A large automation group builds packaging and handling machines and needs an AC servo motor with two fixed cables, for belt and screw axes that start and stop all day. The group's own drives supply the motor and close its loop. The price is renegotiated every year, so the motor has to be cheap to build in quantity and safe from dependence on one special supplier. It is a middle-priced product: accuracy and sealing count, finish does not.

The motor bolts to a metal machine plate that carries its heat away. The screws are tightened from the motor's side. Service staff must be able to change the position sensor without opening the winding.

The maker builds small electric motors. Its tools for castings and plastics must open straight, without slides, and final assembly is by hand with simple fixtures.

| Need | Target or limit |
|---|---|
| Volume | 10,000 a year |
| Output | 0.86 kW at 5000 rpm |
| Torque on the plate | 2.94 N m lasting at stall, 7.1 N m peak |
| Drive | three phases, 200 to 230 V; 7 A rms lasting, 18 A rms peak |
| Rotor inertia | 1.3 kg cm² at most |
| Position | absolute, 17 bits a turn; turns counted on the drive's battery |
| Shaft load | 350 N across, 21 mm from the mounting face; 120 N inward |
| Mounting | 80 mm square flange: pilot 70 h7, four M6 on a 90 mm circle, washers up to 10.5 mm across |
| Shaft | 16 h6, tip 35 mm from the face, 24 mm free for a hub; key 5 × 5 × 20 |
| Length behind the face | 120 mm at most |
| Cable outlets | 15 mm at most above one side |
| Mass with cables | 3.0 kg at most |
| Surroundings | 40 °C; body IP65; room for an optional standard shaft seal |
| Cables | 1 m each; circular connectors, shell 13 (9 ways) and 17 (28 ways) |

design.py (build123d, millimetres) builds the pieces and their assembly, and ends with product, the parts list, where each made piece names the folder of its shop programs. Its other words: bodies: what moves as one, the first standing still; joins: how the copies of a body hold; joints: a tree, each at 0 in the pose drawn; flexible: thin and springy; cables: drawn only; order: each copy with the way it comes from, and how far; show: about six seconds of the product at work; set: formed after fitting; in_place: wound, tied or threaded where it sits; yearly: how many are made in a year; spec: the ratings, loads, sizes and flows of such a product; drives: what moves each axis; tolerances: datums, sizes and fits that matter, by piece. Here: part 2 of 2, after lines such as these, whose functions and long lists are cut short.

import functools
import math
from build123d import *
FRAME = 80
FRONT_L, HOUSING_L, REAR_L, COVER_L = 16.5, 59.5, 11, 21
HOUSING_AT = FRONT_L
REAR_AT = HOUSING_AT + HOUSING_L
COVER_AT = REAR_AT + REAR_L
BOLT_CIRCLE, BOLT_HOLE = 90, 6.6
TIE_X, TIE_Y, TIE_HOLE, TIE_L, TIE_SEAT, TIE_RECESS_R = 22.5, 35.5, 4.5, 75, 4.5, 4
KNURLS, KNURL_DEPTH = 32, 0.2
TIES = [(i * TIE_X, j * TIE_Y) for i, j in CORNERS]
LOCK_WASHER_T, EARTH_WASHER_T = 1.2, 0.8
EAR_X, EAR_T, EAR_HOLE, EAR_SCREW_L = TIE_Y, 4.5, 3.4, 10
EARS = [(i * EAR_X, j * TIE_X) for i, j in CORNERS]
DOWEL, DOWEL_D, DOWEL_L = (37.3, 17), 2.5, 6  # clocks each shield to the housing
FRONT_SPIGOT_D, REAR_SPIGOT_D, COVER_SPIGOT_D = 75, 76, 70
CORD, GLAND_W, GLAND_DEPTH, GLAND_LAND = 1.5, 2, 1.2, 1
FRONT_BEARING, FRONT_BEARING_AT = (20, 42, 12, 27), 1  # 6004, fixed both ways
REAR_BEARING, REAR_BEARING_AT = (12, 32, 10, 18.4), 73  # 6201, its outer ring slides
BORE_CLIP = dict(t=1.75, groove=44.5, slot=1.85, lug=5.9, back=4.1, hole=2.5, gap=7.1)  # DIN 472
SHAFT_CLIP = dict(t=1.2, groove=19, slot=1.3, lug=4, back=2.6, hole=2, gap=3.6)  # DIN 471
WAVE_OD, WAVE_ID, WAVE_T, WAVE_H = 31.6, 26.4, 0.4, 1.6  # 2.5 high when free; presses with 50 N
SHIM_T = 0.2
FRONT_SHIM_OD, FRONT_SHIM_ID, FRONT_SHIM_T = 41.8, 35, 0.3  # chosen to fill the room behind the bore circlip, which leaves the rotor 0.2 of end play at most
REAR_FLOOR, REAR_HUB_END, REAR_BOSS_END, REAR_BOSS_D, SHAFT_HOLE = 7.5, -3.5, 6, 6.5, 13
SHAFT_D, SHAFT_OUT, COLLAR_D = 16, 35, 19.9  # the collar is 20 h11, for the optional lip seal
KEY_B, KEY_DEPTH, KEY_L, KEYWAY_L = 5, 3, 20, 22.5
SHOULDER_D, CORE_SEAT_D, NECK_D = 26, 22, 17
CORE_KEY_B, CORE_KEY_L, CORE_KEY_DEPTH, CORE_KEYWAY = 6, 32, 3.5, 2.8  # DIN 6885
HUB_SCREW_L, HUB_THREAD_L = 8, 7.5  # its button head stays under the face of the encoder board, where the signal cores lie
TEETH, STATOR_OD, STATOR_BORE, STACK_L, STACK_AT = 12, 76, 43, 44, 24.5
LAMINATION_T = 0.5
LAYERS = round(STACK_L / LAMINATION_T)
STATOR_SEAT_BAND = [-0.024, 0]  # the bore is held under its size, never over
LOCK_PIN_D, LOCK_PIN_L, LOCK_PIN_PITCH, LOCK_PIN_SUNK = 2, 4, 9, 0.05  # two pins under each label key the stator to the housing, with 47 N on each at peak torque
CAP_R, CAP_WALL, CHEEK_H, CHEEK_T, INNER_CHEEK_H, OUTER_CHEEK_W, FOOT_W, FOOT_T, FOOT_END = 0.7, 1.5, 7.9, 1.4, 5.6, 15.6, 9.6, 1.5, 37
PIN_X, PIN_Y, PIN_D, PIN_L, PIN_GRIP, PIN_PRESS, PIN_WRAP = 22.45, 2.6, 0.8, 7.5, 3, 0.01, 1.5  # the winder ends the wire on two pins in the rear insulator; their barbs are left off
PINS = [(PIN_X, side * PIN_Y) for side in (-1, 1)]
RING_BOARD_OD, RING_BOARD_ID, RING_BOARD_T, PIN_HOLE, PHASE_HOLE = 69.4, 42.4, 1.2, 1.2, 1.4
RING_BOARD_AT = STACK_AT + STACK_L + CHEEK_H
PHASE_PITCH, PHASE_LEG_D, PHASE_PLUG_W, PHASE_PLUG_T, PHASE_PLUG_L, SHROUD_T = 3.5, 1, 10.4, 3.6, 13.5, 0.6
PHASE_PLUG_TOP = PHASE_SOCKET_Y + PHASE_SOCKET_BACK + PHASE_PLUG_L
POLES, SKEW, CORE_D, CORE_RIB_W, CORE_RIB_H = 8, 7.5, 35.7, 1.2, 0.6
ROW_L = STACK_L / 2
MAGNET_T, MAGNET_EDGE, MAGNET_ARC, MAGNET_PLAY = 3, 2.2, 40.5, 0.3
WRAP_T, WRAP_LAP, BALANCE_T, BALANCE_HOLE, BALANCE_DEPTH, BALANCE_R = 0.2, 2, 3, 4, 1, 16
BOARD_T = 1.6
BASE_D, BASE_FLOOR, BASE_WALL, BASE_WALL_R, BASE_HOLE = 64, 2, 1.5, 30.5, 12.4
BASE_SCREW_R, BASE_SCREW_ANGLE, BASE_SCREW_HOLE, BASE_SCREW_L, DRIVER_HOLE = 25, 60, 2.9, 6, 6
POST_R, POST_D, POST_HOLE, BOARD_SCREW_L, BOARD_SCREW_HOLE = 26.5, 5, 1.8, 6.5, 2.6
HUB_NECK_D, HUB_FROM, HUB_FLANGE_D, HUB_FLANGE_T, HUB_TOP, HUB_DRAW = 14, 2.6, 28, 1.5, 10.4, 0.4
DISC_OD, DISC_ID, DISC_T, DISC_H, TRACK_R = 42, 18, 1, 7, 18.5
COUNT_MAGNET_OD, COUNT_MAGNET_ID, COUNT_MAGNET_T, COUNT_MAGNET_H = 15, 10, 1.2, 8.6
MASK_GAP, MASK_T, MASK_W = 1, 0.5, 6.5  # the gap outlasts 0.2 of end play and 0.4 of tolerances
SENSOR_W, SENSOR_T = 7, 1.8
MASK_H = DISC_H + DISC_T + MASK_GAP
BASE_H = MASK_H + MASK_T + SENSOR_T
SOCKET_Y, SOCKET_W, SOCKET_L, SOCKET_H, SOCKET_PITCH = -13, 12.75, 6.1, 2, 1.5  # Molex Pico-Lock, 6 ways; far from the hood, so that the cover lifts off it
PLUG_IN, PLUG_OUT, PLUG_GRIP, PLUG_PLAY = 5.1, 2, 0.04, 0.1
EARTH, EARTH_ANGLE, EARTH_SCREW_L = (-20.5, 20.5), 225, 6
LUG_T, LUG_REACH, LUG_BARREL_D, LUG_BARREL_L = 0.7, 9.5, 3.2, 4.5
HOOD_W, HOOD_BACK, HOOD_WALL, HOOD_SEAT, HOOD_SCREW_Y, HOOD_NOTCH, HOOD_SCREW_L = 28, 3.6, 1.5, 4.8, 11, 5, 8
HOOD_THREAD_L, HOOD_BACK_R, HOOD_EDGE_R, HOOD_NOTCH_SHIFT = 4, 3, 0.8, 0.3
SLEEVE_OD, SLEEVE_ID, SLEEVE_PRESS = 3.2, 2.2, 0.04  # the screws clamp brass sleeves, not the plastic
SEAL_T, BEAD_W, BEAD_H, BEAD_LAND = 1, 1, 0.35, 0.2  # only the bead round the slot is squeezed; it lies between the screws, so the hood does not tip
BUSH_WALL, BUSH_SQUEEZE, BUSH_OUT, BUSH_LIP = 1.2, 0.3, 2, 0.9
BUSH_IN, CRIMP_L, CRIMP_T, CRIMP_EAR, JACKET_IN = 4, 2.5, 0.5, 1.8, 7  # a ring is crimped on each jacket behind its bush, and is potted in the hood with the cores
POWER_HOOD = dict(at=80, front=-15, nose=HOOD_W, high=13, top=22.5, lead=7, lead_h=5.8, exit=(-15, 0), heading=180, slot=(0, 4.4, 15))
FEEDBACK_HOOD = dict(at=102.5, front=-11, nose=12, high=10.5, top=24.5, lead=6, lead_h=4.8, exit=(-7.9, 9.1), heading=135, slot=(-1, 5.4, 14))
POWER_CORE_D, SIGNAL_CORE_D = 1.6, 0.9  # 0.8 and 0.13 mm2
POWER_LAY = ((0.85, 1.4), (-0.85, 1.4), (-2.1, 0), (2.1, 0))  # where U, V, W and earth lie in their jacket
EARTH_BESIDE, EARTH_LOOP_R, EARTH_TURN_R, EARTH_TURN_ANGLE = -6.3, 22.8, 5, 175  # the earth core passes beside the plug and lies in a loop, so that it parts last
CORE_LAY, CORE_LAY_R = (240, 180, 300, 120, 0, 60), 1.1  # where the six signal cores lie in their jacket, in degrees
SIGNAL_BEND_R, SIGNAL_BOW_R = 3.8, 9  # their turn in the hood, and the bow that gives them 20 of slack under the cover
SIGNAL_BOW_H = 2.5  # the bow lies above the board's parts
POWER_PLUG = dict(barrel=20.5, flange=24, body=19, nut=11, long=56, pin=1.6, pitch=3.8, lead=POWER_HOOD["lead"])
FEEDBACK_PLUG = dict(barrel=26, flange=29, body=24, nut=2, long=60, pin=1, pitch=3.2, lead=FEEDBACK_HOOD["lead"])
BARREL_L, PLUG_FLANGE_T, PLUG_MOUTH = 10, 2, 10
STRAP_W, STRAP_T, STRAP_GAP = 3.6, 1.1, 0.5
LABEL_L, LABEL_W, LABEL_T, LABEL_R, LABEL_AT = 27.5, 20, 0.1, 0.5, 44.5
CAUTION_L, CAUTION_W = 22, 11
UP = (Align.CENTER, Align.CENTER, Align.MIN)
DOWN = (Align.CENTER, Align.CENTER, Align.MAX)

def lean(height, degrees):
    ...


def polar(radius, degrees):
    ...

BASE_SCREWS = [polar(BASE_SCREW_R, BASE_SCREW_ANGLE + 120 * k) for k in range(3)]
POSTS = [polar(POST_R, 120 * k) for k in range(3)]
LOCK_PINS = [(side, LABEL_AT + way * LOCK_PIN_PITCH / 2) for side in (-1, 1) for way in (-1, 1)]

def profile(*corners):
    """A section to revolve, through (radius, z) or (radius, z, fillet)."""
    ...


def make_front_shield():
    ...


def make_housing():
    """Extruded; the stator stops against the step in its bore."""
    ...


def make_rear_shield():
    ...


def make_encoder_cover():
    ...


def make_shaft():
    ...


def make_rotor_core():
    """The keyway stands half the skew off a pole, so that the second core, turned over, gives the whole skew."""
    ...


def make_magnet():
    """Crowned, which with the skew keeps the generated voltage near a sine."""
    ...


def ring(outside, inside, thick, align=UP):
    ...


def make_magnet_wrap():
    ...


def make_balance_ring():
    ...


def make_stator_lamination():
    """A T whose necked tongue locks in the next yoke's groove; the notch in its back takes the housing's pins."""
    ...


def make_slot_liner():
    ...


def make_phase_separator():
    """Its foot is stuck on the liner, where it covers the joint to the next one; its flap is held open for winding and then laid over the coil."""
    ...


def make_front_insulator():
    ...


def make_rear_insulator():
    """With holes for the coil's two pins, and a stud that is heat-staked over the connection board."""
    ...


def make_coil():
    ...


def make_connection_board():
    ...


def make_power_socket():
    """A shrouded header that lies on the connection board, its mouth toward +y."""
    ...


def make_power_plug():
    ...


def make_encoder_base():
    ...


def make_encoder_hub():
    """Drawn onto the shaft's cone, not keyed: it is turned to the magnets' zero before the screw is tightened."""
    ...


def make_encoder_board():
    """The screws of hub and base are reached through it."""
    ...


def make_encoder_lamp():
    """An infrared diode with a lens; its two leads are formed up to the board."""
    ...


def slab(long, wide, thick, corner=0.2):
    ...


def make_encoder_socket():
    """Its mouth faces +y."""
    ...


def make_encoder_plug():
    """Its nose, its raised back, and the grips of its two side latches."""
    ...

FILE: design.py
# ---------------------------------------------------------------- hoods and leads

def hood_plan(hood, inset=0.0):
    half, nose, front = HOOD_W / 2, hood["nose"] / 2, hood["front"]
    side = [(HOOD_BACK, half), (front + half - nose, half)] + ([(front, nose)] if nose < half else [])
    with BuildSketch() as plan:
        Polygon(*side, *[(x, -y) for x, y in side[::-1]], align=None)
        if inset:
            offset(amount=-inset, kind=Kind.INTERSECTION)
    return plan.sketch


def hood_form(hood, wall=0.0):
    """The outside of a hood without its notches, or with a wall the room in it."""
    low, high, half, top = SEAL_T, hood["high"] - wall, HOOD_W / 2 - wall, hood["top"] / 2 - wall
    with BuildPart() as form:
        extrude(Pos(0, 0, low) * hood_plan(hood, wall), amount=high - low, taper=1)
        with BuildSketch(Plane.YZ):  # the sides lean in above the screw seats
            foot = half + (half - top) * HOOD_SEAT / (high - HOOD_SEAT)
            Polygon((-foot, 0), (foot, 0), (top, high), (-top, high), align=None)
        extrude(amount=HOOD_W, both=True, mode=Mode.INTERSECT)
        fillet(form.faces().sort_by(Axis.Z)[-1].edges().sort_by(Axis.X)[-1], HOOD_BACK_R - wall)
        if not wall:
            fillet([e for e in form.edges() if e.center().Z > HOOD_SEAT + 1 and e.center().X < -1.5 or abs(e.center().Z - (low + HOOD_SEAT) / 2) < 1 and e.center().X < hood["front"] + 9 and e.length < HOOD_SEAT], HOOD_EDGE_R)
    return form.part


def notch_plan(wide):
    with BuildSketch() as plan:
        with Locations(*[(-HOOD_NOTCH_SHIFT, side * (HOOD_SCREW_Y + 5.2)) for side in (-1, 1)]):
            SlotCenterToCenter(10, wide, rotation=90)
    return plan.sketch


def bush_plane(hood):
    """Where the lead leaves the hood; z points along the lead, y up."""
    way = polar(1, hood["heading"])
    return Plane((*hood["exit"], hood["lead_h"]), x_dir=(-way[1], way[0], 0), z_dir=(*way, 0))


def arch(hood, r, depth):
    """The section of a bush with its foot, so deep inside the hood."""
    with BuildSketch(bush_plane(hood).offset(-depth)) as section:
        Circle(r)
        Polygon((-r, 0), (-r - lean(hood["lead_h"], 2), -hood["lead_h"]), (r + lean(hood["lead_h"], 2), -hood["lead_h"]), (r, 0), align=None)
    return section.sketch


def hood_skin(hood):
    with BuildPart() as skin:
        add(hood_form(hood))
        extrude(Pos(0, 0, HOOD_SEAT) * notch_plan(HOOD_NOTCH), amount=hood["high"], taper=-0.6, mode=Mode.SUBTRACT)
    return skin.part


def hood_room(hood):
    with BuildPart() as room:
        add(hood_form(hood, HOOD_WALL))
        extrude(notch_plan(HOOD_NOTCH + 2 * HOOD_WALL - 0.6), amount=hood["high"], taper=-1, mode=Mode.SUBTRACT)
    return room.part


def make_hood(hood):
    """Its arch squeezes the bush onto the lead, and it stands on its two sleeves."""
    with BuildPart() as part:
        add(hood_skin(hood))
        add(hood_room(hood), mode=Mode.SUBTRACT)
        extrude(arch(hood, hood["lead"] / 2 + BUSH_WALL - BUSH_SQUEEZE, JACKET_IN), amount=JACKET_IN + BUSH_OUT, mode=Mode.SUBTRACT)
        with Locations((0, HOOD_SCREW_Y), (0, -HOOD_SCREW_Y)):
            Cylinder((SLEEVE_OD - SLEEVE_PRESS) / 2, HOOD_SEAT, align=UP, mode=Mode.SUBTRACT)
    return part.part


def make_power_hood():
    return make_hood(POWER_HOOD)


def make_feedback_hood():
    return make_hood(FEEDBACK_HOOD)


def make_hood_seal(hood):
    """Gasket and bush in one, drawn as it comes from the mould; it closes the hood while that is potted."""
    (shift, wide, long), r = hood["slot"], hood["lead"] / 2
    with BuildPart() as seal:
        with BuildSketch():
            add(hood_plan(hood, 0.1))
            with Locations((0, HOOD_SCREW_Y), (0, -HOOD_SCREW_Y)):
                Circle(SLEEVE_OD / 2, mode=Mode.SUBTRACT)
            with Locations((shift, 0)):
                SlotOverall(long, wide, rotation=90, mode=Mode.SUBTRACT)
        extrude(amount=SEAL_T)
        with BuildSketch():
            with Locations((shift, 0)):
                for land, mode in ((BEAD_LAND + BEAD_W, Mode.ADD), (BEAD_LAND, Mode.SUBTRACT)):
                    SlotOverall(long + 2 * land, wide + 2 * land, rotation=90, mode=mode)
        extrude(amount=BEAD_H, dir=(0, 0, -1), taper=20)
        extrude(arch(hood, r + BUSH_WALL, BUSH_IN), amount=BUSH_IN - 0.1)
        with Locations(bush_plane(hood).offset(-0.1)):
            Cone(r + BUSH_WALL, r + BUSH_LIP, BUSH_OUT + 0.1, align=UP)
        with Locations(bush_plane(hood).offset(-BUSH_IN)):
            Cylinder(r, BUSH_IN + BUSH_OUT, align=UP, mode=Mode.SUBTRACT)
    return seal.part


def make_power_seal():
    return make_hood_seal(POWER_HOOD)


def make_feedback_seal():
    return make_hood_seal(FEEDBACK_HOOD)


def make_crimp_ring(hood):
    """Closed on the jacket by pinching its ear, which the potting then grips."""
    r = hood["lead"] / 2
    with BuildPart() as crimp:
        with BuildSketch():
            Circle(r + CRIMP_T)
            RectangleRounded(r + CRIMP_T + CRIMP_EAR, 4 * CRIMP_T, CRIMP_T, align=(Align.MIN, Align.CENTER))
            Circle(r, mode=Mode.SUBTRACT)
        extrude(amount=CRIMP_L)
    return crimp.part


def crimp_place(hood):
    return bush_plane(hood).offset(-BUSH_IN - CRIMP_L).location


def power_bend(lay, across, fullness):
    """A power core's way in its hood: from the jacket's end down to the top of the plug."""
    start, end = bush_plane(POWER_HOOD).from_local_coords((*lay, -JACKET_IN)), Vector(0, across, PHASE_PLUG_TOP - FRAME / 2)
    return Edge.make_bezier(start, start + Vector(fullness * (end - start).X, 0, 0), end + Vector(0, 0, fullness * (start - end).Z), end)


POWER_BENDS = [*[power_bend(lay, side * PHASE_PITCH, 0.6) for side, lay in enumerate(POWER_LAY[:-1], -1)], power_bend(POWER_LAY[-1], EARTH_BESIDE, 0.7)]


def signal_bend(x=0.0, y=0.0):
    """The way of the signal core that lies at x, y in its jacket, from there down to the gasket."""
    plane = bush_plane(FEEDBACK_HOOD)
    start, end = (plane.from_local_coords(spot) for spot in ((x, y, -JACKET_IN), (x, -SIGNAL_BEND_R, -JACKET_IN - SIGNAL_BEND_R - y)))
    return Edge.make_tangent_arc(start, -plane.z_dir, end)


def make_potting(hood, ways, d):
    """Resin that is poured in through the gasket, with the hood upside down; it sets round bush, crimp ring, jacket and cores."""
    with BuildPart() as resin:
        add(hood_room(hood))
        extrude(arch(hood, hood["lead"] / 2 + BUSH_WALL, BUSH_IN), amount=BUSH_IN, mode=Mode.SUBTRACT)
        add(crimp_place(hood) * make_crimp_ring(hood), mode=Mode.SUBTRACT)
        with Locations(bush_plane(hood)):
            Cylinder(hood["lead"] / 2, JACKET_IN, align=DOWN, mode=Mode.SUBTRACT)
        for way in ways:
            with BuildSketch(Plane(way @ 0, z_dir=way % 0)):
                Circle(d / 2)
            sweep(path=way, mode=Mode.SUBTRACT)
    return resin.part


def make_power_potting():
    return make_potting(POWER_HOOD, POWER_BENDS, POWER_CORE_D + 0.05)


def make_feedback_potting():
    return make_potting(FEEDBACK_HOOD, [signal_bend()], 2 * CORE_LAY_R + SIGNAL_CORE_D + 0.05)


def make_connector(plug, ways, pins):
    """A free-hanging receptacle with its cable clamp; the mouth lies on z = 0 and the lead leaves along +z."""
    barrel, body, long, neck = plug["barrel"] / 2, plug["body"] / 2, plug["long"], plug["lead"] / 2 + 3
    back, mouth = BARREL_L + PLUG_FLANGE_T, plug["barrel"] / 2 - 2.4
    thread = [corner for z in (2.2, 4.6, 7) for corner in ((barrel, z), (barrel - 1, z + 0.5), (barrel - 1, z + 1), (barrel, z + 1.5))]
    with BuildPart() as shell:
        revolve(profile((0, PLUG_MOUTH), (mouth, PLUG_MOUTH), (mouth, 0), (barrel - 0.5, 0), (barrel, 0.5), *thread, (barrel, back), (body, back), (body, back + plug["nut"] + 12), (body - 2.5, long - 14),
                        (neck, long - 11), (neck, long), (plug["lead"] / 2, long), (plug["lead"] / 2, long - 12), (0, long - 12)), Axis.Z)
        with BuildSketch(Plane.XY.offset(BARREL_L)):
            RegularPolygon(plug["flange"] / 2, 6, major_radius=False, rotation=30)
            Circle(plug["flange"] / 2 + 1.5, mode=Mode.INTERSECT)
        extrude(amount=PLUG_FLANGE_T)
        with BuildSketch(Plane.XY.offset(back + plug["nut"])):  # grip ribs of the clamp nut
            with PolarLocations(body - 0.2, 8):
                RectangleRounded(2.4, 4, 0.6)
        extrude(amount=11)
        with BuildSketch(Plane.XY.offset(long - 8)):  # saddle of the cable clamp
            RectangleRounded(2 * body - 1, 7, 2)
            Circle(plug["lead"] / 2, mode=Mode.SUBTRACT)
        extrude(amount=7)
        with Locations(*[Location((side * (body - 3.5), 3.5, long - 4.5), (-90, 0, 0)) for side in (-1, 1)]):
            add(make_pan_screw(2.5, 3, 4.8, 1.8))
        with BuildSketch():  # keyways
            with Locations(*[Location(polar(mouth, a), a) for a in (90, 10, 170, 235, 305)]):
                Rectangle(1.6, 2)
        extrude(amount=PLUG_MOUTH, mode=Mode.SUBTRACT)
        for number, (x, y) in enumerate(ways, 1):
            with Locations((x * plug["pitch"], y * plug["pitch"], PLUG_MOUTH)):
                Cylinder(plug["pin"] / 2, 7 if number in pins else 3, align=DOWN if number in pins else UP, mode=Mode.ADD if number in pins else Mode.SUBTRACT)
    return shell.part


def rows(*counts):
    return [(k - (count - 1) / 2, (len(counts) - 1) / 2 - row) for row, count in enumerate(counts) for k in range(count)]


def make_cable_tie():
    """Drawn tight round the two leads, which lie side by side along x."""
    long, wide = POWER_HOOD["lead"] + FEEDBACK_HOOD["lead"] + STRAP_GAP, POWER_HOOD["lead"]
    with BuildPart() as tie:
        with BuildSketch():
            SlotOverall(long + 2 * STRAP_T, wide + 2 * STRAP_T)
            SlotOverall(long, wide, mode=Mode.SUBTRACT)
        extrude(amount=STRAP_W / 2, both=True)
        with BuildPart() as head:
            with Locations((long / 4, wide / 2 + 2.3, 0)):
                Box(6.4, 4.6, 6.2)
            fillet(head.edges(), 1.2)
    return tie.part


# ---------------------------------------------------------------- standard parts

def make_socket_screw(d, long, head_d, key):
    with BuildPart() as screw:
        revolve(profile((0, -long), (0.38 * d, -long), (d / 2, 0.12 * d - long), (d / 2, 0), (head_d / 2, 0), (head_d / 2, 0.9 * d), (head_d / 2 - 0.1 * d, d), (0, d)), Axis.Z)
        with BuildSketch(Plane.XY.offset(d)):
            RegularPolygon(key / 2, 6, major_radius=False)
        extrude(amount=-0.55 * d, mode=Mode.SUBTRACT)
    return screw.part


def make_tie_screw():
    with BuildPart() as screw:
        add(make_socket_screw(4, TIE_L, 7, 3))
        with BuildSketch(Plane.XY.offset(0.5)):
            with PolarLocations(7 / 2, KNURLS):
                RegularPolygon(KNURL_DEPTH, 4)
        extrude(amount=4, mode=Mode.SUBTRACT)
    return screw.part


def make_button_screw(d, long, head_d, head_h, key):
    with BuildPart() as screw:
        revolve(profile((0, -long), (0.38 * d, -long), (d / 2, 0.12 * d - long), (d / 2, 0), (head_d / 2, 0), (head_d / 2, 0.4 * head_h, 0.5), (0.2 * head_d, head_h), (0, head_h)), Axis.Z)
        with BuildSketch(Plane.XY.offset(head_h)):
            RegularPolygon(key / 2, 6, major_radius=False)
        extrude(amount=-0.65 * head_h, mode=Mode.SUBTRACT)
    return screw.part


def make_pan_screw(d, long, head_d, head_h):
    with BuildPart() as screw:
        revolve(profile((0, -long), (0.38 * d, -long), (d / 2, 0.12 * d - long), (d / 2, 0), (head_d / 2, 0), (head_d / 2, head_h, 0.55 * head_h), (0, head_h)), Axis.Z)
        with BuildSketch(Plane.XY.offset(head_h)):
            Rectangle(d, 0.22 * d)
            Rectangle(0.22 * d, d)
        extrude(amount=-0.6 * head_h, mode=Mode.SUBTRACT)
    return screw.part


def make_spring_washer(outside, inside, thick):
    with BuildPart() as washer:
        add(ring(outside, inside, thick))
        with Locations(Location((inside / 2 + 1, 0, thick / 2), (30, 0, 0))):
            Box(3, 0.25, 4, mode=Mode.SUBTRACT)
    return washer.part


def make_bearing_ring(bearing, outer):
    """The outer ring is drawn with the seals and with the row of balls, which runs in the inner ring's track."""
    bore, outside, wide, race = bearing
    pitch_r, ball_r = (bore + outside) / 4, 0.15 * (outside - bore)
    with BuildPart() as part:
        add(ring(outside, race + 0.6, wide) if outer else ring(race, bore, wide))
        chamfer([e for e in part.edges().filter_by(GeomType.CIRCLE) if abs(2 * e.radius - (outside if outer else bore)) < 0.01], 0.3)
        with Locations((0, 0, wide / 2)):
            Torus(pitch_r, ball_r - 0.02) if outer else Torus(pitch_r, ball_r, mode=Mode.SUBTRACT)
    return part.part


def make_bore_circlip():
    c, outer = BORE_CLIP, BORE_CLIP["groove"] / 2
    reach, across = outer - c["lug"] + c["hole"], c["gap"] / 2 + c["hole"]
    with BuildPart() as clip:
        with BuildSketch():
            Circle(outer)
            with Locations((0, -0.2 * c["back"])):
                Circle(outer - 0.8 * c["back"], mode=Mode.SUBTRACT)
            with Locations(*[(side * across, -math.sqrt(reach**2 - across**2)) for side in (-1, 1)]):
                Circle(c["hole"])
                Circle(c["hole"] / 2, mode=Mode.SUBTRACT)
            Rectangle(c["gap"], 2 * outer, align=(Align.CENTER, Align.MAX), mode=Mode.SUBTRACT)
        extrude(amount=c["t"])
    return clip.part


def make_shaft_circlip():
    c, inner = SHAFT_CLIP, SHAFT_CLIP["groove"] / 2
    reach, across = inner + c["lug"] - c["hole"], c["gap"] / 2 + c["hole"]
    with BuildPart() as clip:
        with BuildSketch():
            with Locations((0, 0.2 * c["back"])):
                Circle(inner + 0.8 * c["back"])
            with Locations(*[(side * across, -math.sqrt(reach**2 - across**2)) for side in (-1, 1)]):
                Circle(c["hole"] - 0.05)
                Circle(c["hole"] / 2, mode=Mode.SUBTRACT)
            Circle(inner, mode=Mode.SUBTRACT)
            Rectangle(c["gap"], 2 * inner, align=(Align.CENTER, Align.MAX), mode=Mode.SUBTRACT)
        extrude(amount=c["t"])
    return clip.part


def wave_edge(d):
    rise = (WAVE_H - WAVE_T) / 2
    return Edge.make_spline([(*polar(d / 2, a), rise + polar(rise, 3 * a)[0]) for a in range(0, 360, 10)], periodic=True)


def make_wave_washer():
    with BuildPart() as washer:
        extrude(Face.make_surface_from_curves(wave_edge(WAVE_ID), wave_edge(WAVE_OD)), amount=WAVE_T, dir=(0, 0, 1))
    return washer.part


def make_key(long, b, square_end=False):
    with BuildPart() as key:
        with BuildSketch():
            SlotOverall(long, b)
            if square_end:
                Rectangle(long / 2, b, align=(Align.MAX, Align.CENTER))
        extrude(amount=b)
        chamfer(key.faces().sort_by(Axis.Z)[0].edges() + key.faces().sort_by(Axis.Z)[-1].edges(), 0.25)
    return key.part


def make_o_ring(spigot_d):
    """Stretched by 0.6 onto the floor of its groove."""
    with BuildPart() as o_ring:
        Torus(spigot_d / 2 - GLAND_DEPTH + CORD / 2, CORD / 2)
    return o_ring.part


def make_pin(d, long):
    with BuildPart() as pin:
        Cylinder(d / 2, long, align=UP)
        chamfer(pin.edges().filter_by(GeomType.CIRCLE), 0.2)
    return pin.part


def make_earth_lug():
    with BuildPart() as lug:
        with BuildSketch():
            Circle(2.75)
            Rectangle(LUG_REACH - LUG_BARREL_L + 1, 2.4, align=(Align.MIN, Align.CENTER))
            Circle(1.6, mode=Mode.SUBTRACT)
        extrude(amount=LUG_T)
        with Locations(Location((LUG_REACH, 0, LUG_BARREL_D / 2), (0, -90, 0))):
            add(ring(LUG_BARREL_D, POWER_CORE_D + 0.1, LUG_BARREL_L))
    return lug.part


# ---------------------------------------------------------------- assembly

AXIS_H = FRAME / 2
MOTOR = Plane((0, 0, AXIS_H), x_dir=(0, 1, 0), z_dir=(1, 0, 0)).location  # the motor lies on its side, hoods up
OVER = Rot(0, 180, 0)
TOOTH_PLACES = [MOTOR * Rot(0, 0, 360 / TEETH * k) for k in range(TEETH)]
STACK_MID = STACK_AT + ROW_L
ROWS = [MOTOR * Pos(0, 0, STACK_MID) * side for side in (OVER, Rot(0, 0, 0))]
NORTH_POLES, SOUTH_POLES = ([row * Rot(0, 0, 90 + SKEW / 2 + 360 / POLES * k) * Pos(0, 0, MAGNET_PLAY / 2) for row in ROWS for k in range(first, POLES, 2)] for first in (0, 1))
HOODS = [Pos(hood["at"], 0, FRAME) for hood in (POWER_HOOD, FEEDBACK_HOOD)]
ENCODER = MOTOR * Pos(0, 0, COVER_AT)
EARTH_PLACE = MOTOR * Pos(*EARTH, REAR_AT + REAR_BOSS_END) * Rot(0, 0, EARTH_ANGLE) * Rot(180, 0, 0)
SOCKET_PLACE = ENCODER * Pos(0, SOCKET_Y, BASE_H + BOARD_T)


def at(z, x=0, y=0):
    return MOTOR * Pos(x, y, z)


def lying(plug, x, y, heading):
    """A connector that rests on the rim of its mouth and on its flange, the mouth toward heading."""
    tilt = math.degrees(math.atan2((plug["flange"] - plug["barrel"]) / 2, BARREL_L))
    return Pos(x, y, polar(plug["barrel"] / 2, tilt)[0]) * Rot(0, 0, heading) * Rot(0, tilt - 90, 0)


POWER_PLUG_PLACE = lying(POWER_PLUG, 227, 55, -14)
FEEDBACK_PLUG_PLACE = lying(FEEDBACK_PLUG, 214, 2, -38)

# Each lead turns back from its hood and lies in three turns behind the motor
POWER_WAY = [
    (52, 2, 88), (49, 10, 89), (59, 28, 82), (76, 42, 70), (95, 46, 56), (119, 39, 36), (140, 25, 19), (153, 11, 13), (162, 1, 18), (165, -4, 30),
    (160, 0, 43), (147, 20, 56), (134, 39, 62), (123, 54, 57), (122, 65, 46), (133, 71, 31), (147, 66, 19), (159, 49, 10), (165, 28, 7), (169, 15, 16),
    (168, 10, 30), (158, 15, 41), (142, 30, 49), (131, 54, 53), (129, 71, 49), (134, 84, 35), (145, 87, 21), (161, 80, 10), (182, 62, 4), (196, 47, 7),
    (201, 35, 19), (194, 27, 39), (178, 25, 58), (165, 31, 70), (147, 43, 70), (133, 57, 64), (131, 76, 58), (137, 85, 45), (151, 79, 28),
]
FEEDBACK_WAY = [
    (83, 28, 89), (77, 44, 88), (78, 56, 79), (91, 61, 63), (110, 55, 41), (130, 42, 22), (150, 25, 12), (164, 10, 13), (172, -1, 22), (172, -5, 36),
    (162, 1, 53), (148, 17, 62), (134, 47, 73), (129, 66, 73), (125, 78, 62), (123, 82, 46), (128, 76, 27), (140, 61, 14), (153, 41, 10), (161, 21, 16),
    (161, 8, 26), (154, 4, 38), (140, 11, 48), (127, 29, 50), (120, 50, 44), (119, 65, 31), (125, 73, 18), (141, 72, 7), (163, 62, 4), (185, 50, 9),
    (198, 42, 21), (198, 37, 35), (185, 34, 51), (167, 36, 62), (150, 45, 64), (140, 57, 57), (135, 66, 46), (136, 66, 34), (146, 56, 25),
]
TIED_AT = [(11, 11), (34, 34)]  # the points of the two ways that lie side by side in each tie


def tie_place(power, feedback):
    a, b = Vector(POWER_WAY[power]), Vector(FEEDBACK_WAY[feedback])
    along = Vector(POWER_WAY[power + 1]) - Vector(POWER_WAY[power - 1]) + Vector(FEEDBACK_WAY[feedback + 1]) - Vector(FEEDBACK_WAY[feedback - 1])
    across = (b - a).normalized()
    return Plane((a + b) / 2, x_dir=across, z_dir=across * along.dot(across) - along).location


def point(place, at, way):
    return ["frame", tuple((place * Pos(*at)).position), tuple((place * Pos(*way)).position - place.position)]


def lead(hood, place, way, plug, plug_place):
    """The jacket, from inside the potting to the clamp of its connector."""
    bush = place * bush_plane(hood).location
    first = [point(bush, (0, 0, z), (0, 0, 1)) for z in (-JACKET_IN, BUSH_OUT)]
    last = [point(plug_place, (0, 0, plug["long"] - z), (0, 0, -1)) for z in (0, 12)]
    spots = [Vector(p) for p in (first[-1][1], *way, last[0][1])]
    between = [["frame", tuple(b), tuple(((b - a).normalized() * (c - b).length + (c - b).normalized() * (b - a).length).normalized())] for a, b, c in zip(spots, spots[1:], spots[2:])]
    return {"d": hood["lead"], "finish": "#1c201e plastic", "through": first + between + last}


def along(place, way):
    return [point(place, way @ t, way % t) for t in (0, 0.25, 0.5, 0.75, 1)]


def power_cores():
    """The phases go straight down into their plug; the earth goes on beside it, and loops round to its lug."""
    *phases, earth = [along(HOODS[0], bend) for bend in POWER_BENDS]
    z, turn = POWER_HOOD["at"], Pos(0, 0, POWER_HOOD["at"]) * Rot(0, 0, EARTH_TURN_ANGLE) * Pos(EARTH_LOOP_R + EARTH_TURN_R, 0)
    earth += [point(MOTOR, (EARTH_BESIDE, FRAME / 2 - 5, z), (0, -1, 0)),
              *[point(MOTOR, (*polar(EARTH_LOOP_R, angle), z), (*polar(1, angle + 90), 0)) for angle in (135, 155)],
              *[point(MOTOR * turn, (*polar(EARTH_TURN_R, angle), 0), (*polar(1, angle - 90), 0)) for angle in (180, 135, 90, 45, 0)],
              *[point(EARTH_PLACE, (LUG_REACH - depth, 0, LUG_BARREL_D / 2), (-1, 0, 0)) for depth in (0, LUG_BARREL_L)]]
    return [{"d": POWER_CORE_D, "finish": f"{colour} plastic", "through": way} for colour, way in zip(("red", "white", "black", "green"), (*phases, earth))]


def signal_cores():
    """They spread side by side under the slot, bow out over the board, and come down to the plug."""
    cores, r, end = [], SIGNAL_BOW_R, SOCKET_L / 2 + PLUG_OUT
    bow = [(0, 4, SIGNAL_BOW_H, -90), (1, 3, SIGNAL_BOW_H, 0), (2, 2, SIGNAL_BOW_H, -90), (1, 1, SIGNAL_BOW_H, 180), (0, 0, SOCKET_H / 2, -90)]
    for k, (colour, angle) in enumerate(zip(("red", "black", "blue", "white", "brown", "grey"), CORE_LAY)):
        side = (2.5 - k) * SOCKET_PITCH
        cores.append({"d": SIGNAL_CORE_D, "finish": f"{colour} plastic", "through": [
            *along(HOODS[1], signal_bend(*polar(CORE_LAY_R, angle))),
            *[point(SOCKET_PLACE * Pos(i * r, end + j * r, high) * Rot(0, 0, heading), (0, side, 0), (1, 0, 0)) for i, j, high, heading in bow]]})
    return cores


if __name__ == "__main__":
    lamination, liner, coil, magnet, core, balance = make_stator_lamination(), make_slot_liner(), make_coil(), make_magnet(), make_rotor_core(), make_balance_ring()

    front_insulator, rear_insulator, dowel, lock_washer, label = make_front_insulator(), make_rear_insulator(), make_pin(DOWEL_D, DOWEL_L), make_spring_washer(7, 4.1, LOCK_WASHER_T), slab(LABEL_L, LABEL_W, LABEL_T, LABEL_R)
    tie_screw, cover_screw, hood_screw = make_tie_screw(), make_pan_screw(3, EAR_SCREW_L, 5.6, 2.4), make_pan_screw(2, HOOD_SCREW_L, 4, 1.6)
    base_screw, board_screw = make_pan_screw(2.5, BASE_SCREW_L, 5, 2.1), make_pan_screw(2.2, BOARD_SCREW_L, 4.2, 1.8)
    separator, south_magnet, lock_pin, coil_pin, sleeve = make_phase_separator(), make_magnet(), make_pin(LOCK_PIN_D, LOCK_PIN_L), make_pin(PIN_D, PIN_L), ring(SLEEVE_OD, SLEEVE_ID, HOOD_SEAT)
    cable_tie, gland = make_cable_tie(), GLAND_LAND + GLAND_W / 2
    assembly = Compound(children=[
        MOTOR * make_front_shield(),  # Front shield-1
        at(HOUSING_AT) * make_housing(),  # Housing-1
        at(REAR_AT) * make_rear_shield(),  # Rear shield-1
        ENCODER * make_encoder_cover(),  # Encoder cover-1
        *[at(joint - DOWEL_L / 2, *DOWEL) * dowel for joint in (HOUSING_AT, REAR_AT)],  # Dowel
        at(HOUSING_AT + gland) * make_o_ring(FRONT_SPIGOT_D),  # Front O-ring-1
        at(REAR_AT - gland) * make_o_ring(REAR_SPIGOT_D),  # Rear O-ring-1
        at(COVER_AT + gland) * make_o_ring(COVER_SPIGOT_D),  # Cover O-ring-1
        *[at(REAR_AT + TIE_SEAT, x, y) * lock_washer for x, y in TIES],  # Lock washer
        *[at(REAR_AT + TIE_SEAT + LOCK_WASHER_T, x, y) * tie_screw for x, y in TIES],  # Tie screw
        *[at(COVER_AT + EAR_T, x, y) * cover_screw for x, y in EARS],  # Cover screw
        MOTOR * make_shaft(),  # Shaft-1
        Pos(KEYWAY_L - SHAFT_OUT - KEY_L / 2, 0, AXIS_H + SHAFT_D / 2 - KEY_DEPTH) * make_key(KEY_L, KEY_B, square_end=True),  # Output key-1
        Pos(STACK_MID, 0, AXIS_H + CORE_SEAT_D / 2 - CORE_KEY_DEPTH) * make_key(CORE_KEY_L, CORE_KEY_B),  # Core key-1
        *[row * core for row in ROWS],  # Rotor core
        *[pole * magnet for pole in NORTH_POLES],  # Magnet
        *[pole * south_magnet for pole in SOUTH_POLES],  # South magnet
        *[row * Pos(0, 0, ROW_L) * balance for row in ROWS],  # Balance ring
        at(STACK_AT - WRAP_LAP) * make_magnet_wrap(),  # Magnet wrap-1
        at(FRONT_BEARING_AT) * make_bearing_ring(FRONT_BEARING, False),  # Front bearing inner-1
        at(FRONT_BEARING_AT) * make_bearing_ring(FRONT_BEARING, True),  # Front bearing outer-1
        at(REAR_BEARING_AT) * make_bearing_ring(REAR_BEARING, False),  # Rear bearing inner-1
        at(REAR_BEARING_AT) * make_bearing_ring(REAR_BEARING, True),  # Rear bearing outer-1
        at(FRONT_BEARING_AT + FRONT_BEARING[2]) * ring(FRONT_SHIM_OD, FRONT_SHIM_ID, FRONT_SHIM_T),  # Front shim-1
        at(FRONT_BEARING_AT + FRONT_BEARING[2] + FRONT_SHIM_T) * make_bore_circlip(),  # Bore circlip-1
        at(FRONT_BEARING_AT - SHAFT_CLIP["t"]) * make_shaft_circlip(),  # Shaft circlip-1
        at(REAR_BEARING_AT + REAR_BEARING[2]) * make_wave_washer(),  # Wave washer-1
        at(REAR_BEARING_AT + REAR_BEARING[2] + WAVE_H) * ring(WAVE_OD, WAVE_ID - 1.4, SHIM_T),  # Shim-1
        *[tooth * Pos(0, 0, STACK_AT + LAMINATION_T * layer) * lamination for tooth in TOOTH_PLACES for layer in range(LAYERS)],  # Stator lamination
        *[tooth * Pos(0, 0, STACK_MID) * Rot(side, 0, 0) * liner for tooth in TOOTH_PLACES for side in (0, 180)],  # Slot liner
        *[tooth * Pos(0, 0, STACK_MID) * Rot(side, 0, 0) * separator for tooth in TOOTH_PLACES for side in (0, 180)],  # Phase separator
        *[tooth * Pos(0, 0, STACK_AT) * Rot(180, 0, 0) * front_insulator for tooth in TOOTH_PLACES],  # Front insulator
        *[tooth * Pos(0, 0, STACK_AT + STACK_L) * rear_insulator for tooth in TOOTH_PLACES],  # Rear insulator
        *[tooth * Pos(0, 0, STACK_MID) * coil for tooth in TOOTH_PLACES],  # Coil
        *[tooth * Pos(x, y, STACK_AT + STACK_L + INNER_CHEEK_H - PIN_GRIP) * coil_pin for tooth in TOOTH_PLACES for x, y in PINS],  # Coil pin
        *[at(z, side * (FRAME / 2 - LOCK_PIN_SUNK)) * Rot(0, -90 * side, 0) * lock_pin for side, z in LOCK_PINS],  # Stator pin
        at(RING_BOARD_AT) * make_connection_board(),  # Connection board-1
        at(RING_BOARD_AT + RING_BOARD_T) * make_power_socket(),  # Power socket-1
        at(RING_BOARD_AT + RING_BOARD_T) * make_power_plug(),  # Power plug-1
        EARTH_PLACE * make_earth_lug(),  # Earth lug-1
        EARTH_PLACE * Pos(0, 0, LUG_T) * make_spring_washer(6.2, 3.1, EARTH_WASHER_T),  # Earth washer-1
        EARTH_PLACE * Pos(0, 0, LUG_T + EARTH_WASHER_T) * make_button_screw(3, EARTH_SCREW_L, 5.7, 1.65, 2),  # Earth screw-1
        ENCODER * make_encoder_base(),  # Encoder base-1
        *[ENCODER * Pos(x, y, BASE_FLOOR) * base_screw for x, y in BASE_SCREWS],  # Base screw
        ENCODER * Pos(0, -TRACK_R, BASE_FLOOR) * make_encoder_lamp(),  # Encoder lamp-1
        ENCODER * make_encoder_hub(),  # Encoder hub-1
        ENCODER * Pos(0, 0, DISC_H) * ring(DISC_OD, DISC_ID, DISC_T),  # Code disc-1
        ENCODER * Pos(0, 0, COUNT_MAGNET_H) * ring(COUNT_MAGNET_OD, COUNT_MAGNET_ID, COUNT_MAGNET_T),  # Count magnet-1
        ENCODER * Pos(0, 0, HUB_TOP) * make_button_screw(3, HUB_SCREW_L, 5.7, 1.65, 2),  # Hub screw-1
        ENCODER * Pos(0, -TRACK_R, MASK_H) * slab(MASK_W, MASK_W, MASK_T),  # Encoder mask-1
        ENCODER * Pos(0, 0, BASE_H) * make_encoder_board(),  # Encoder board-1
        ENCODER * Pos(0, -TRACK_R, BASE_H - SENSOR_T) * slab(SENSOR_W, SENSOR_W, SENSOR_T),  # Light sensor-1
        SOCKET_PLACE * make_encoder_socket(),  # Encoder socket-1
        SOCKET_PLACE * make_encoder_plug(),  # Encoder plug-1
        *[ENCODER * Pos(x, y, BASE_H + BOARD_T) * board_screw for x, y in POSTS],  # Board screw
        HOODS[0] * make_power_seal(),  # Power seal-1
        HOODS[0] * make_power_hood(),  # Power hood-1
        HOODS[0] * crimp_place(POWER_HOOD) * make_crimp_ring(POWER_HOOD),  # Power crimp ring-1
        HOODS[0] * make_power_potting(),  # Power potting-1
        HOODS[1] * make_feedback_seal(),  # Feedback seal-1
        HOODS[1] * make_feedback_hood(),  # Feedback hood-1
        HOODS[1] * crimp_place(FEEDBACK_HOOD) * make_crimp_ring(FEEDBACK_HOOD),  # Feedback crimp ring-1
        HOODS[1] * make_feedback_potting(),  # Feedback potting-1
        *[hood * Pos(0, side * HOOD_SCREW_Y) * sleeve for hood in HOODS for side in (-1, 1)],  # Hood sleeve
        *[hood * Pos(0, side * HOOD_SCREW_Y, HOOD_SEAT) * hood_screw for hood in HOODS for side in (-1, 1)],  # Hood screw
        POWER_PLUG_PLACE * make_connector(POWER_PLUG, rows(3, 3, 3), (1, 2, 3, 5)),  # Power connector-1
        FEEDBACK_PLUG_PLACE * make_connector(FEEDBACK_PLUG, rows(3, 5, 6, 6, 5, 3), (6, 13, 14, 22, 23, 24)),  # Feedback connector-1
        *[tie_place(*pair) * cable_tie for pair in TIED_AT],  # Cable tie
        *[Pos(LABEL_AT, side * FRAME / 2, AXIS_H) * Rot(-90 * side, 0, 0) * label for side in (-1, 1)],  # Label
        at(COVER_AT + COVER_L) * slab(CAUTION_L, CAUTION_W, LABEL_T, LABEL_R),  # Caution label-1
    ])


def copies(name, count):
    return [f"{name}-{k + 1}" for k in range(count)]


def stack(k):
    return [f"Stator lamination-{k * LAYERS + layer + 1}" for layer in range(LAYERS)]


def pair(name, k):
    return [f"{name}-{2 * k + side}" for side in (1, 2)]


def world(place, way):
    return tuple((place * Pos(*way)).position - place.position)


FRONT, REAR, ABOVE = (-1, 0, 0), (1, 0, 0), (0, 0, 1)
MAGNETS = dict(zip(copies("Magnet", POLES) + copies("South magnet", POLES), NORTH_POLES + SOUTH_POLES))
LEADS, FILMS = ("Power", "Feedback"), ("Slot liner", "Phase separator")


def put(names, way=None, travel=None):
    return {"put": names if isinstance(names, list) else [names], **({"from": way, "travel": travel} if way else {})}


def wound_tooth(k):
    return {"group": f"tooth {k + 1}", "steps": [
        put(stack(k)[0]), *[put(name, REAR, 3) for name in stack(k)[1:]], put(f"Front insulator-{k + 1}", FRONT, 10), put(f"Rear insulator-{k + 1}", REAR, 10), put(pair("Coil pin", k), REAR, 10),
        *[put(name, world(TOOTH_PLACES[k], (0, side, 0)), 10) for film in FILMS for name, side in zip(pair(film, k), (1, -1))], {"put": [f"Coil-{k + 1}"], "in_place": "wound"}]}


def tooth_joins(k):
    """The laminations' bonding varnish makes the stack, and the impregnating varnish holds the rest."""
    layers, front, rear, coil_name = stack(k), f"Front insulator-{k + 1}", f"Rear insulator-{k + 1}", f"Coil-{k + 1}"
    return [*[[a, b, "glue"] for a, b in zip(layers, layers[1:])], [layers[0], "Housing-1", "glue"], [front, layers[0], "glue"], [rear, layers[-1], "glue"],
            *[[name, coil_name, "glue"] for name in (front, rear, *pair("Slot liner", k), *pair("Phase separator", k))], [rear, "Connection board-1", "stake"],
            *[[pin, other, how] for pin in pair("Coil pin", k) for other, how in ((rear, "press"), (coil_name, "solder"), ("Connection board-1", "solder"))]]


def outlet(k):
    """A lead's hood, made up and potted on the lead."""
    name, inward = LEADS[k], tuple(-bush_plane((POWER_HOOD, FEEDBACK_HOOD)[k]).z_dir)
    return [{"group": f"{name} bush", "steps": [put(f"{name} seal-1"), put(f"{name} crimp ring-1", inward, 10)]},
            {"group": f"{name} outlet", "steps": [put(f"{name} hood-1"), put(pair("Hood sleeve", k), ABOVE, 15), put(f"@{name} bush", (0, 0, -1), 15), {"put": [f"{name} potting-1"], "in_place": "poured"}]}]


CAST = {"material": "aluminium A380", "finish": "aluminium"}
HOOD_PLASTIC = {"material": "PBT-GF30 V0", "finish": "#262a29 plastic"}
FKM = {"material": "rubber FKM", "finish": "black rubber"}  # the frame runs too near the limit of nitrile
NEODYMIUM = {"material": "neodymium", "finish": "nickel"}
POTTING = {"bought": "epoxy potting resin, class F, flame-retardant", "material": "epoxy", "finish": "black plastic"}
CIRCLIP = {"material": "spring steel", "finish": "blackened steel"}
KEY_STEEL = {"material": "steel C45", "finish": "bright steel"}

product = {
    "name": "AC servo motor, 80 mm flange, 0.86 kW, with absolute encoder",
    "yearly": 10000,
    "pieces": {
        "Front shield": {"folder": "front_shield", **CAST},
        "Housing": {"folder": "housing", "material": "aluminium 6063-T6", "finish": "black paint"},
        "Rear shield": {"folder": "rear_shield", **CAST},
        "Encoder cover": {"folder": "encoder_cover", **CAST},
        "Shaft": {"folder": "shaft", "material": "steel C45", "finish": "bright steel"},
        "Rotor core": {"folder": "rotor_core", "material": "sintered steel", "finish": "steel"},
        "Balance ring": {"folder": "balance_ring", "material": "brass C360", "finish": "brass"},
        "Stator lamination": {"folder": "stator_lamination", "material": "electrical steel M400-50A", "finish": "steel"},
        "Slot liner": {"folder": "slot_liner", "material": "PPSU", "finish": "#d9b36a plastic"},
        "Front insulator": {"folder": "front_insulator", "material": "PBT-GF30 V0", "finish": "#e6dfc8 plastic"},
        "Rear insulator": {"folder": "rear_insulator", "material": "PBT-GF30 V0", "finish": "#e6dfc8 plastic", "set": True},
        "Connection board": {"folder": "connection_board", "material": "FR4", "finish": "green plastic"},
        "Encoder base": {"folder": "encoder_base", "material": "PPS-GF40", "finish": "black plastic"},
        "Encoder hub": {"folder": "encoder_hub", "material": "aluminium 6061-T6", "finish": "aluminium"},
        "Encoder board": {"folder": "encoder_board", "material": "FR4", "finish": "green plastic"},
        "Power hood": {"folder": "power_hood", **HOOD_PLASTIC},
        "Feedback hood": {"folder": "feedback_hood", **HOOD_PLASTIC},
        "Power seal": {"folder": "power_seal", **FKM},
        "Feedback seal": {"folder": "feedback_seal", **FKM},
        "Label": {"folder": "label", "material": "PET", "finish": "white plastic"},
        "Caution label": {"folder": "caution_label", "material": "PET", "finish": "#e8d9a8 plastic"},
        "Coil": {"bought": "enamelled copper wire 0.45 mm, grade 2, class 200, 16.3 m (132 turns)", "material": "copper", "finish": "copper", "grams": 23},
        "Phase separator": {"bought": "self-adhesive polyimide tape, 15 x 0.1, class H, 54 long", "material": "polyimide", "finish": "#b9651b plastic", "grams": 0.11, "flexible": True},
        "Coil pin": {"bought": "coil-former pin 0.8 x 7.5, barbed, tinned phosphor bronze, 5 A", "material": "phosphor bronze", "finish": "tin", "grams": 0.03},
        "Magnet": {"bought": "neodymium arc magnet N45SH, 13.9 x 3 x 21.7, magnetised radially, north pole outward", **NEODYMIUM, "grams": 6},
        "South magnet": {"bought": "neodymium arc magnet N45SH, 13.9 x 3 x 21.7, magnetised radially, south pole outward", **NEODYMIUM, "grams": 6},
        "Magnet wrap": {"bought": "glass-fibre banding tape with epoxy, 0.2 mm, class H", "material": "glass fibre", "finish": "#c9c08a plastic", "grams": 2.3},
        # Both bearings are sealed on both sides and greased for life
        "Front bearing inner": {"bought": "BEARING 6004"},
        "Front bearing outer": {"bought": "BEARING 6004"},
        "Rear bearing inner": {"bought": "BEARING 6201"},
        "Rear bearing outer": {"bought": "BEARING 6201"},
        "Bore circlip": {"bought": "bore circlip DIN 472 42 x 1.75, groove 44.5 x 1.85", **CIRCLIP, "grams": 5.4},
        "Shaft circlip": {"bought": "shaft circlip DIN 471 20 x 1.2, groove 19 x 1.3", **CIRCLIP, "grams": 1.3},
        "Wave washer": {"bought": "wave spring washer for bearing 6201, 31.6 x 26.4 x 0.4, 50 N", "material": "spring steel", "finish": "bright steel", "grams": 0.74, "flexible": True},
        "Shim": {"bought": "bearing shim ring 25 x 31.6 x 0.2", "material": "spring steel", "finish": "bright steel", "grams": 0.46},
        "Front shim": {"bought": "bearing shim ring 35 x 41.8 x 0.3, from a set in steps of 0.05", "material": "spring steel", "finish": "bright steel", "grams": 0.97},
        "Output key": {"bought": "parallel key DIN6885 AB 5 x 5 x 20, steel C45", **KEY_STEEL, "grams": 3.8},
        "Core key": {"bought": "parallel key DIN6885 A 6 x 6 x 32, steel C45", **KEY_STEEL, "grams": 8.7},
        "Dowel": {"bought": f"ISO2338 {DOWEL_D}x{DOWEL_L}"},
        "Stator pin": {"bought": f"ISO2338 {LOCK_PIN_D}x{LOCK_PIN_L}"},
        "Front O-ring": {"bought": "ORING 72x1.5", **FKM},
        "Rear O-ring": {"bought": "ORING 73x1.5", **FKM},
        "Cover O-ring": {"bought": "ORING 67x1.5", **FKM},
        "Tie screw": {"bought": f"ISO4762 M4x{TIE_L}", "finish": "nickel"},
        "Lock washer": {"bought": "spring lock washer M4, DIN 7980, square section, 4.1 x 7 x 1.2", "material": "zinc steel", "finish": "zinc steel", "grams": 0.19},
        "Cover screw": {"bought": f"ISO7045 M3x{EAR_SCREW_L}", "finish": "nickel"},
        "Hood screw": {"bought": f"ISO7045 M2x{HOOD_SCREW_L}", "finish": "nickel"},
        "Hood sleeve": {"bought": "compression limiter M2, 2.2 x 3.2 x 4.8, knurled brass", "material": "brass", "finish": "brass", "grams": 0.17},
        "Base screw": {"bought": f"ISO7045 M2.5x{BASE_SCREW_L}"},
        "Board screw": {"bought": f"TAPPING 2.2x{BOARD_SCREW_L}"},
        "Hub screw": {"bought": f"ISO7380 M3x{HUB_SCREW_L}"},
        "Earth screw": {"bought": f"ISO7380 M3x{EARTH_SCREW_L}"},
        "Earth washer": {"bought": "spring lock washer M3, DIN 127 B, 3.1 x 6.2 x 0.8", "material": "zinc steel", "finish": "zinc steel", "grams": 0.14},
        "Earth lug": {"bought": "bare ring terminal 1.25 mm2, M3", "material": "copper, tinned", "finish": "tin", "grams": 0.4},
        "Code disc": {"bought": "glass code disc 42 x 18 x 1, absolute, three chrome tracks", "material": "glass", "finish": "clear", "grams": 2.8},
        "Encoder mask": {"bought": "glass reticle 6.5 x 6.5 x 0.5 for the code disc", "material": "glass", "finish": "clear", "grams": 0.05},
        "Encoder lamp": {"bought": "infrared LED 850 nm with collimating lens, 20 mA, to 125 C", "material": "epoxy", "finish": "clear", "grams": 0.15},
        "Light sensor": {"bought": "optical encoder chip, 17 bits, 3.3 V, 7 x 7, to 125 C", "material": "epoxy", "finish": "black plastic", "grams": 0.15},
        "Count magnet": {"bought": "ring magnet 15 x 10 x 1.2, magnetised across, neodymium SH", **NEODYMIUM, "grams": 0.9},
        "Encoder socket": {"bought": "board socket Molex Pico-Lock 504050-0691, 6 ways, pitch 1.5, gold contacts, 2 A, to 105 C", "material": "PA9T", "finish": "black plastic", "grams": 0.2},
        "Encoder plug": {"bought": "crimp plug Molex Pico-Lock 504051-0601, 6 ways, latched, gold contacts 504052-0098, 2 A, to 105 C", "material": "PA66", "finish": "black plastic", "grams": 0.15},
        "Power socket": {"bought": "shrouded board header, right-angle, 3 ways, pitch 3.5, staggered legs at 4.5, keyed, 250 V 10 A, to 150 C", "material": "LCP", "finish": "#e6dfc8 plastic", "grams": 0.6},
        "Power plug": {"bought": "crimp plug, 3 ways, pitch 3.5, keyed, 250 V 10 A, to 150 C", "material": "PA46", "finish": "white plastic", "grams": 0.9},
        "Power crimp ring": {"bought": "one-ear crimp ring for a 7 mm lead, 2.5 x 0.5", "material": "brass", "finish": "brass", "grams": 0.3},
        "Feedback crimp ring": {"bought": "one-ear crimp ring for a 6 mm lead, 2.5 x 0.5", "material": "brass", "finish": "brass", "grams": 0.3},
        "Power potting": {**POTTING, "grams": 4},
        "Feedback potting": {**POTTING, "grams": 1.6},
        "Power connector": {"bought": "circular plastic connector, shell 13, 9 ways, pins, with cable clamp, 600 V 13 A", "material": "PA66", "finish": "#151716 plastic", "grams": 20},
        "Feedback connector": {"bought": "circular plastic connector, shell 17, 28 ways, pins, with cable clamp, 250 V 5 A", "material": "PA66", "finish": "#151716 plastic", "grams": 28},
        "Cable tie": {"bought": "cable tie 3.6 x 140, nylon, 180 N", "material": "pa66", "finish": "black plastic", "grams": 0.4, "flexible": True},
    },
    "bodies": {
        "frame": ["Housing-1"],
        "rotor": ["Shaft-1", "Output key-1", "Core key-1", *copies("Rotor core", 2), *MAGNETS, *copies("Balance ring", 2), "Magnet wrap-1", "Front bearing inner-1", "Rear bearing inner-1",
                  "Shaft circlip-1", "Encoder hub-1", "Code disc-1", "Count magnet-1", "Hub screw-1"],
    },
    "joins": [
        *[join for k in range(TEETH) for join in tooth_joins(k)],
        *[[name, "Shaft-1", "press"] for name in (*copies("Rotor core", 2), *copies("Balance ring", 2), "Front bearing inner-1", "Rear bearing inner-1", "Output key-1")],  # the key is tight on its flanks only
        *[[name, f"Rotor core-{2 * k // POLES % 2 + 1}", "glue"] for k, name in enumerate(MAGNETS)],
        *[["Magnet wrap-1", name, "glue"] for name in copies("Balance ring", 2)],
        ["Shaft circlip-1", "Shaft-1", "snap"], ["Bore circlip-1", "Front shield-1", "snap"],  # set with pliers
        ["Dowel-1", "Front shield-1", "press"], ["Dowel-2", "Rear shield-1", "press"],
        *[[name, "Housing-1", "press"] for name in copies("Stator pin", 4)],  # wet with sealant
        *[[sleeve_name, f"{name} hood-1", "press"] for k, name in enumerate(LEADS) for sleeve_name in pair("Hood sleeve", k)],
        *[[f"{name} potting-1", f"{name} {part}-1", "glue"] for name in LEADS for part in ("hood", "crimp ring")],
        # Thread locker, of a strength that a driver undoes
        ["Hub screw-1", "Shaft-1", "glue"], *[[name, "Rear shield-1", "glue"] for name in (*copies("Cover screw", 4), *copies("Base screw", 3), "Hood screw-1", "Hood screw-2")],
        ["Hood screw-3", "Encoder cover-1", "glue"], ["Hood screw-4", "Encoder cover-1", "glue"],
        ["Code disc-1", "Encoder hub-1", "glue"],  # elastic UV-curing acrylate (shear modulus 5 MPa at most), 0.05 thick on spacer beads: the aluminium grows more than the glass
        ["Count magnet-1", "Encoder hub-1", "glue"], ["Encoder lamp-1", "Encoder base-1", "glue"],
        ["Encoder mask-1", "Light sensor-1", "glue"],  # set to the marks on the chip under a microscope
        *[[name, "Encoder board-1", "solder"] for name in ("Encoder lamp-1", "Light sensor-1", "Encoder socket-1")],
        ["Encoder plug-1", "Encoder socket-1", "press"],  # its contacts grip and its two latches catch
        ["Power socket-1", "Connection board-1", "solder"], ["Power plug-1", "Power socket-1", "press"],  # its contacts grip, and the potted cores keep it in
        *[[name, "Housing-1", "glue"] for name in copies("Label", 2)], ["Caution label-1", "Encoder cover-1", "glue"],
    ],
    "joints": [{"name": "shaft", "type": "hinge", "on": "frame", "moves": "rotor", "at": [0, 0, AXIS_H], "axis": [-1, 0, 0]}],
    # 2.94 N m is the lasting torque at stall on a cooling plate; at 5000 rpm it is 1.64. All twelve coils drive all sixteen magnets
    "drives": [{"joint": "shaft", "by": ["Coil-1", "Magnet-1"], "rated": 2.94, "peak": 7.1, "speed": 30000, "brake": False}],
    # The drive, with its fuses, its overload trip and its stop circuit, stands in a cabinet; these rails come from it:
    #   three phases, up to 230 V, held by the drive to 7 A rms (18 A rms at peak torque): power connector 1, 2, 3 - power lead - power plug and socket - connection board U, V, W - pins - twelve coils - star point
    #   earth: power connector 5 - green core - lug and screw on the rear shield
    #   5 V, 0.1 A: feedback connector 22, 23 - feedback lead - encoder plug 1, 2 - lamp, and two 3.3 V regulators for light sensor, line driver and controller
    #   3.6 V battery, 0.1 mA when the 5 V is off: feedback connector 6 - plug 5 - controller and turn counter
    #   RS-485 data: feedback connector 13, 14 - plug 3, 4; shield: 24 - plug 6
    "cables": [
        lead(POWER_HOOD, HOODS[0], POWER_WAY, POWER_PLUG, POWER_PLUG_PLACE),
        lead(FEEDBACK_HOOD, HOODS[1], FEEDBACK_WAY, FEEDBACK_PLUG, FEEDBACK_PLUG_PLACE),
        *power_cores(),
        *signal_cores(),
    ],
    # Each lead is made up with its outlet and its plug. The earth lug goes through the rear shield's slot before that closes, and the encoder's plug through the cover's;
    # the power plug goes in from outside, once the motor is shut. The leads themselves have no step
    "order": [
        *[wound_tooth(k) for k in range(TEETH)],
        {"group": "star board", "steps": [put("Connection board-1"), put("Power socket-1", REAR, 6)]},
        {"group": "winding", "steps": [put("@tooth 1"), *[put(f"@tooth {k + 1}", REAR, 65) for k in range(1, TEETH)], put("@star board", REAR, 10)]},
        {"group": "stator", "steps": [put("Housing-1"), put("@winding", REAR, 65), *[put(pair("Stator pin", k), (0, side, 0), 8) for k, side in enumerate((-1, 1))]]},
        {"group": "rotor", "steps": [
            put("Shaft-1"), put("Balance ring-1", REAR, 80), put("Core key-1", ABOVE, 15), put("Rotor core-1", REAR, 75), put("Rotor core-2", REAR, 55), put("Balance ring-2", REAR, 35),
            *[put(name, world(pole, (1, 0, 0)), 10) for name, pole in MAGNETS.items()],
            {"put": ["Magnet wrap-1"], "in_place": "wound"}, put(["Rear bearing inner-1", "Rear bearing outer-1"], REAR, 25)]},
        {"group": "rear shield", "steps": [
            put("Rear shield-1"), put("Dowel-2", FRONT, 10), put("Rear O-ring-1", FRONT, 6), put("Cover O-ring-1", REAR, 6), put("Earth lug-1", FRONT, 15), put("Earth washer-1", FRONT, 15), put("Earth screw-1", FRONT, 20),
            put("Shim-1", FRONT, 16), put("Wave washer-1", FRONT, 16)]},
        {"group": "code wheel", "steps": [put("Encoder hub-1"), put("Code disc-1", REAR, 6), put("Count magnet-1", REAR, 6)]},
        {"group": "encoder board", "steps": [put("Encoder board-1"), put("Light sensor-1", FRONT, 6), put("Encoder socket-1", REAR, 6), put("Encoder mask-1", FRONT, 6)]},
        # What error of angle the mounted encoder has left is measured on the test stand and kept in its memory
        {"group": "encoder", "steps": [put("Encoder base-1"), put("Encoder lamp-1", REAR, 12), put("@code wheel", REAR, 12), put("@encoder board", REAR, 8), put(copies("Board screw", 3), REAR, 12)]},
        *outlet(0), *outlet(1),
        put("Front shield-1"), put(["Front bearing inner-1", "Front bearing outer-1"], REAR, 25), put("Front shim-1", REAR, 12), put("Bore circlip-1", REAR, 12), put("Dowel-1", REAR, 10), put("Front O-ring-1", REAR, 6),
        put("@rotor", REAR, 60), put("Shaft circlip-1", FRONT, 40), put("@stator", REAR, 85), put("@rear shield", REAR, 30),
        put(copies("Lock washer", 4), REAR, 15), put(copies("Tie screw", 4), REAR, 90), put("Power plug-1", ABOVE, 16),
        put("@encoder", REAR, 15), put(copies("Base screw", 3), REAR, 20), put("Hub screw-1", REAR, 15), {"put": ["Encoder plug-1"], "path": [[0, 0, SOCKET_L], [10, 0, 0]]},
        put("Encoder cover-1", REAR, 25), put(copies("Cover screw", 4), REAR, 30),
        *[put(f"@{name} outlet", ABOVE, 15) for name in LEADS], put(copies("Hood screw", 4), ABOVE, 20),
        put("Power connector-1", ABOVE, 40), put("Feedback connector-1", ABOVE, 40), {"put": copies("Cable tie", 2), "in_place": "tied"},
        put("Output key-1", ABOVE, 12), put("Label-1", (0, -1, 0), 10), put("Label-2", (0, 1, 0), 10), put("Caution label-1", REAR, 10),
    ],
    "show": [
        {"move": {"shaft": 90}, "seconds": 0.7}, {"move": {"shaft": 180}, "seconds": 0.7}, {"move": {"shaft": -180}, "seconds": 1.4},
        {"move": {"shaft": 1080}, "seconds": 2.4, "steady": True}, {"move": {"shaft": 720}, "seconds": 1},
    ],
    "tolerances": {"Housing": {"features": [{"at": [STATOR_OD / 2, 0, HOUSING_L / 4], "size": STATOR_SEAT_BAND}]}},
    "spec": {
        "grams": 2600,
        "volts": 230, "watts": 860,
        "ip": 65,  # of the body; the shaft needs the optional lip seal for it, and the connectors are not sealed
        "mates": [["Front shield-1", f"PCD {BOLT_CIRCLE}"]],
        "loads": [{"joint": "shaft", "newton_metres": 7.1}, {"on": "Shaft-1", "newtons": 350, "way": [0, 0, -1], "at": [-21, 0, AXIS_H]}, {"on": "Shaft-1", "newtons": 120, "way": [1, 0, 0], "at": [-SHAFT_OUT, 0, AXIS_H]}],
    },
}
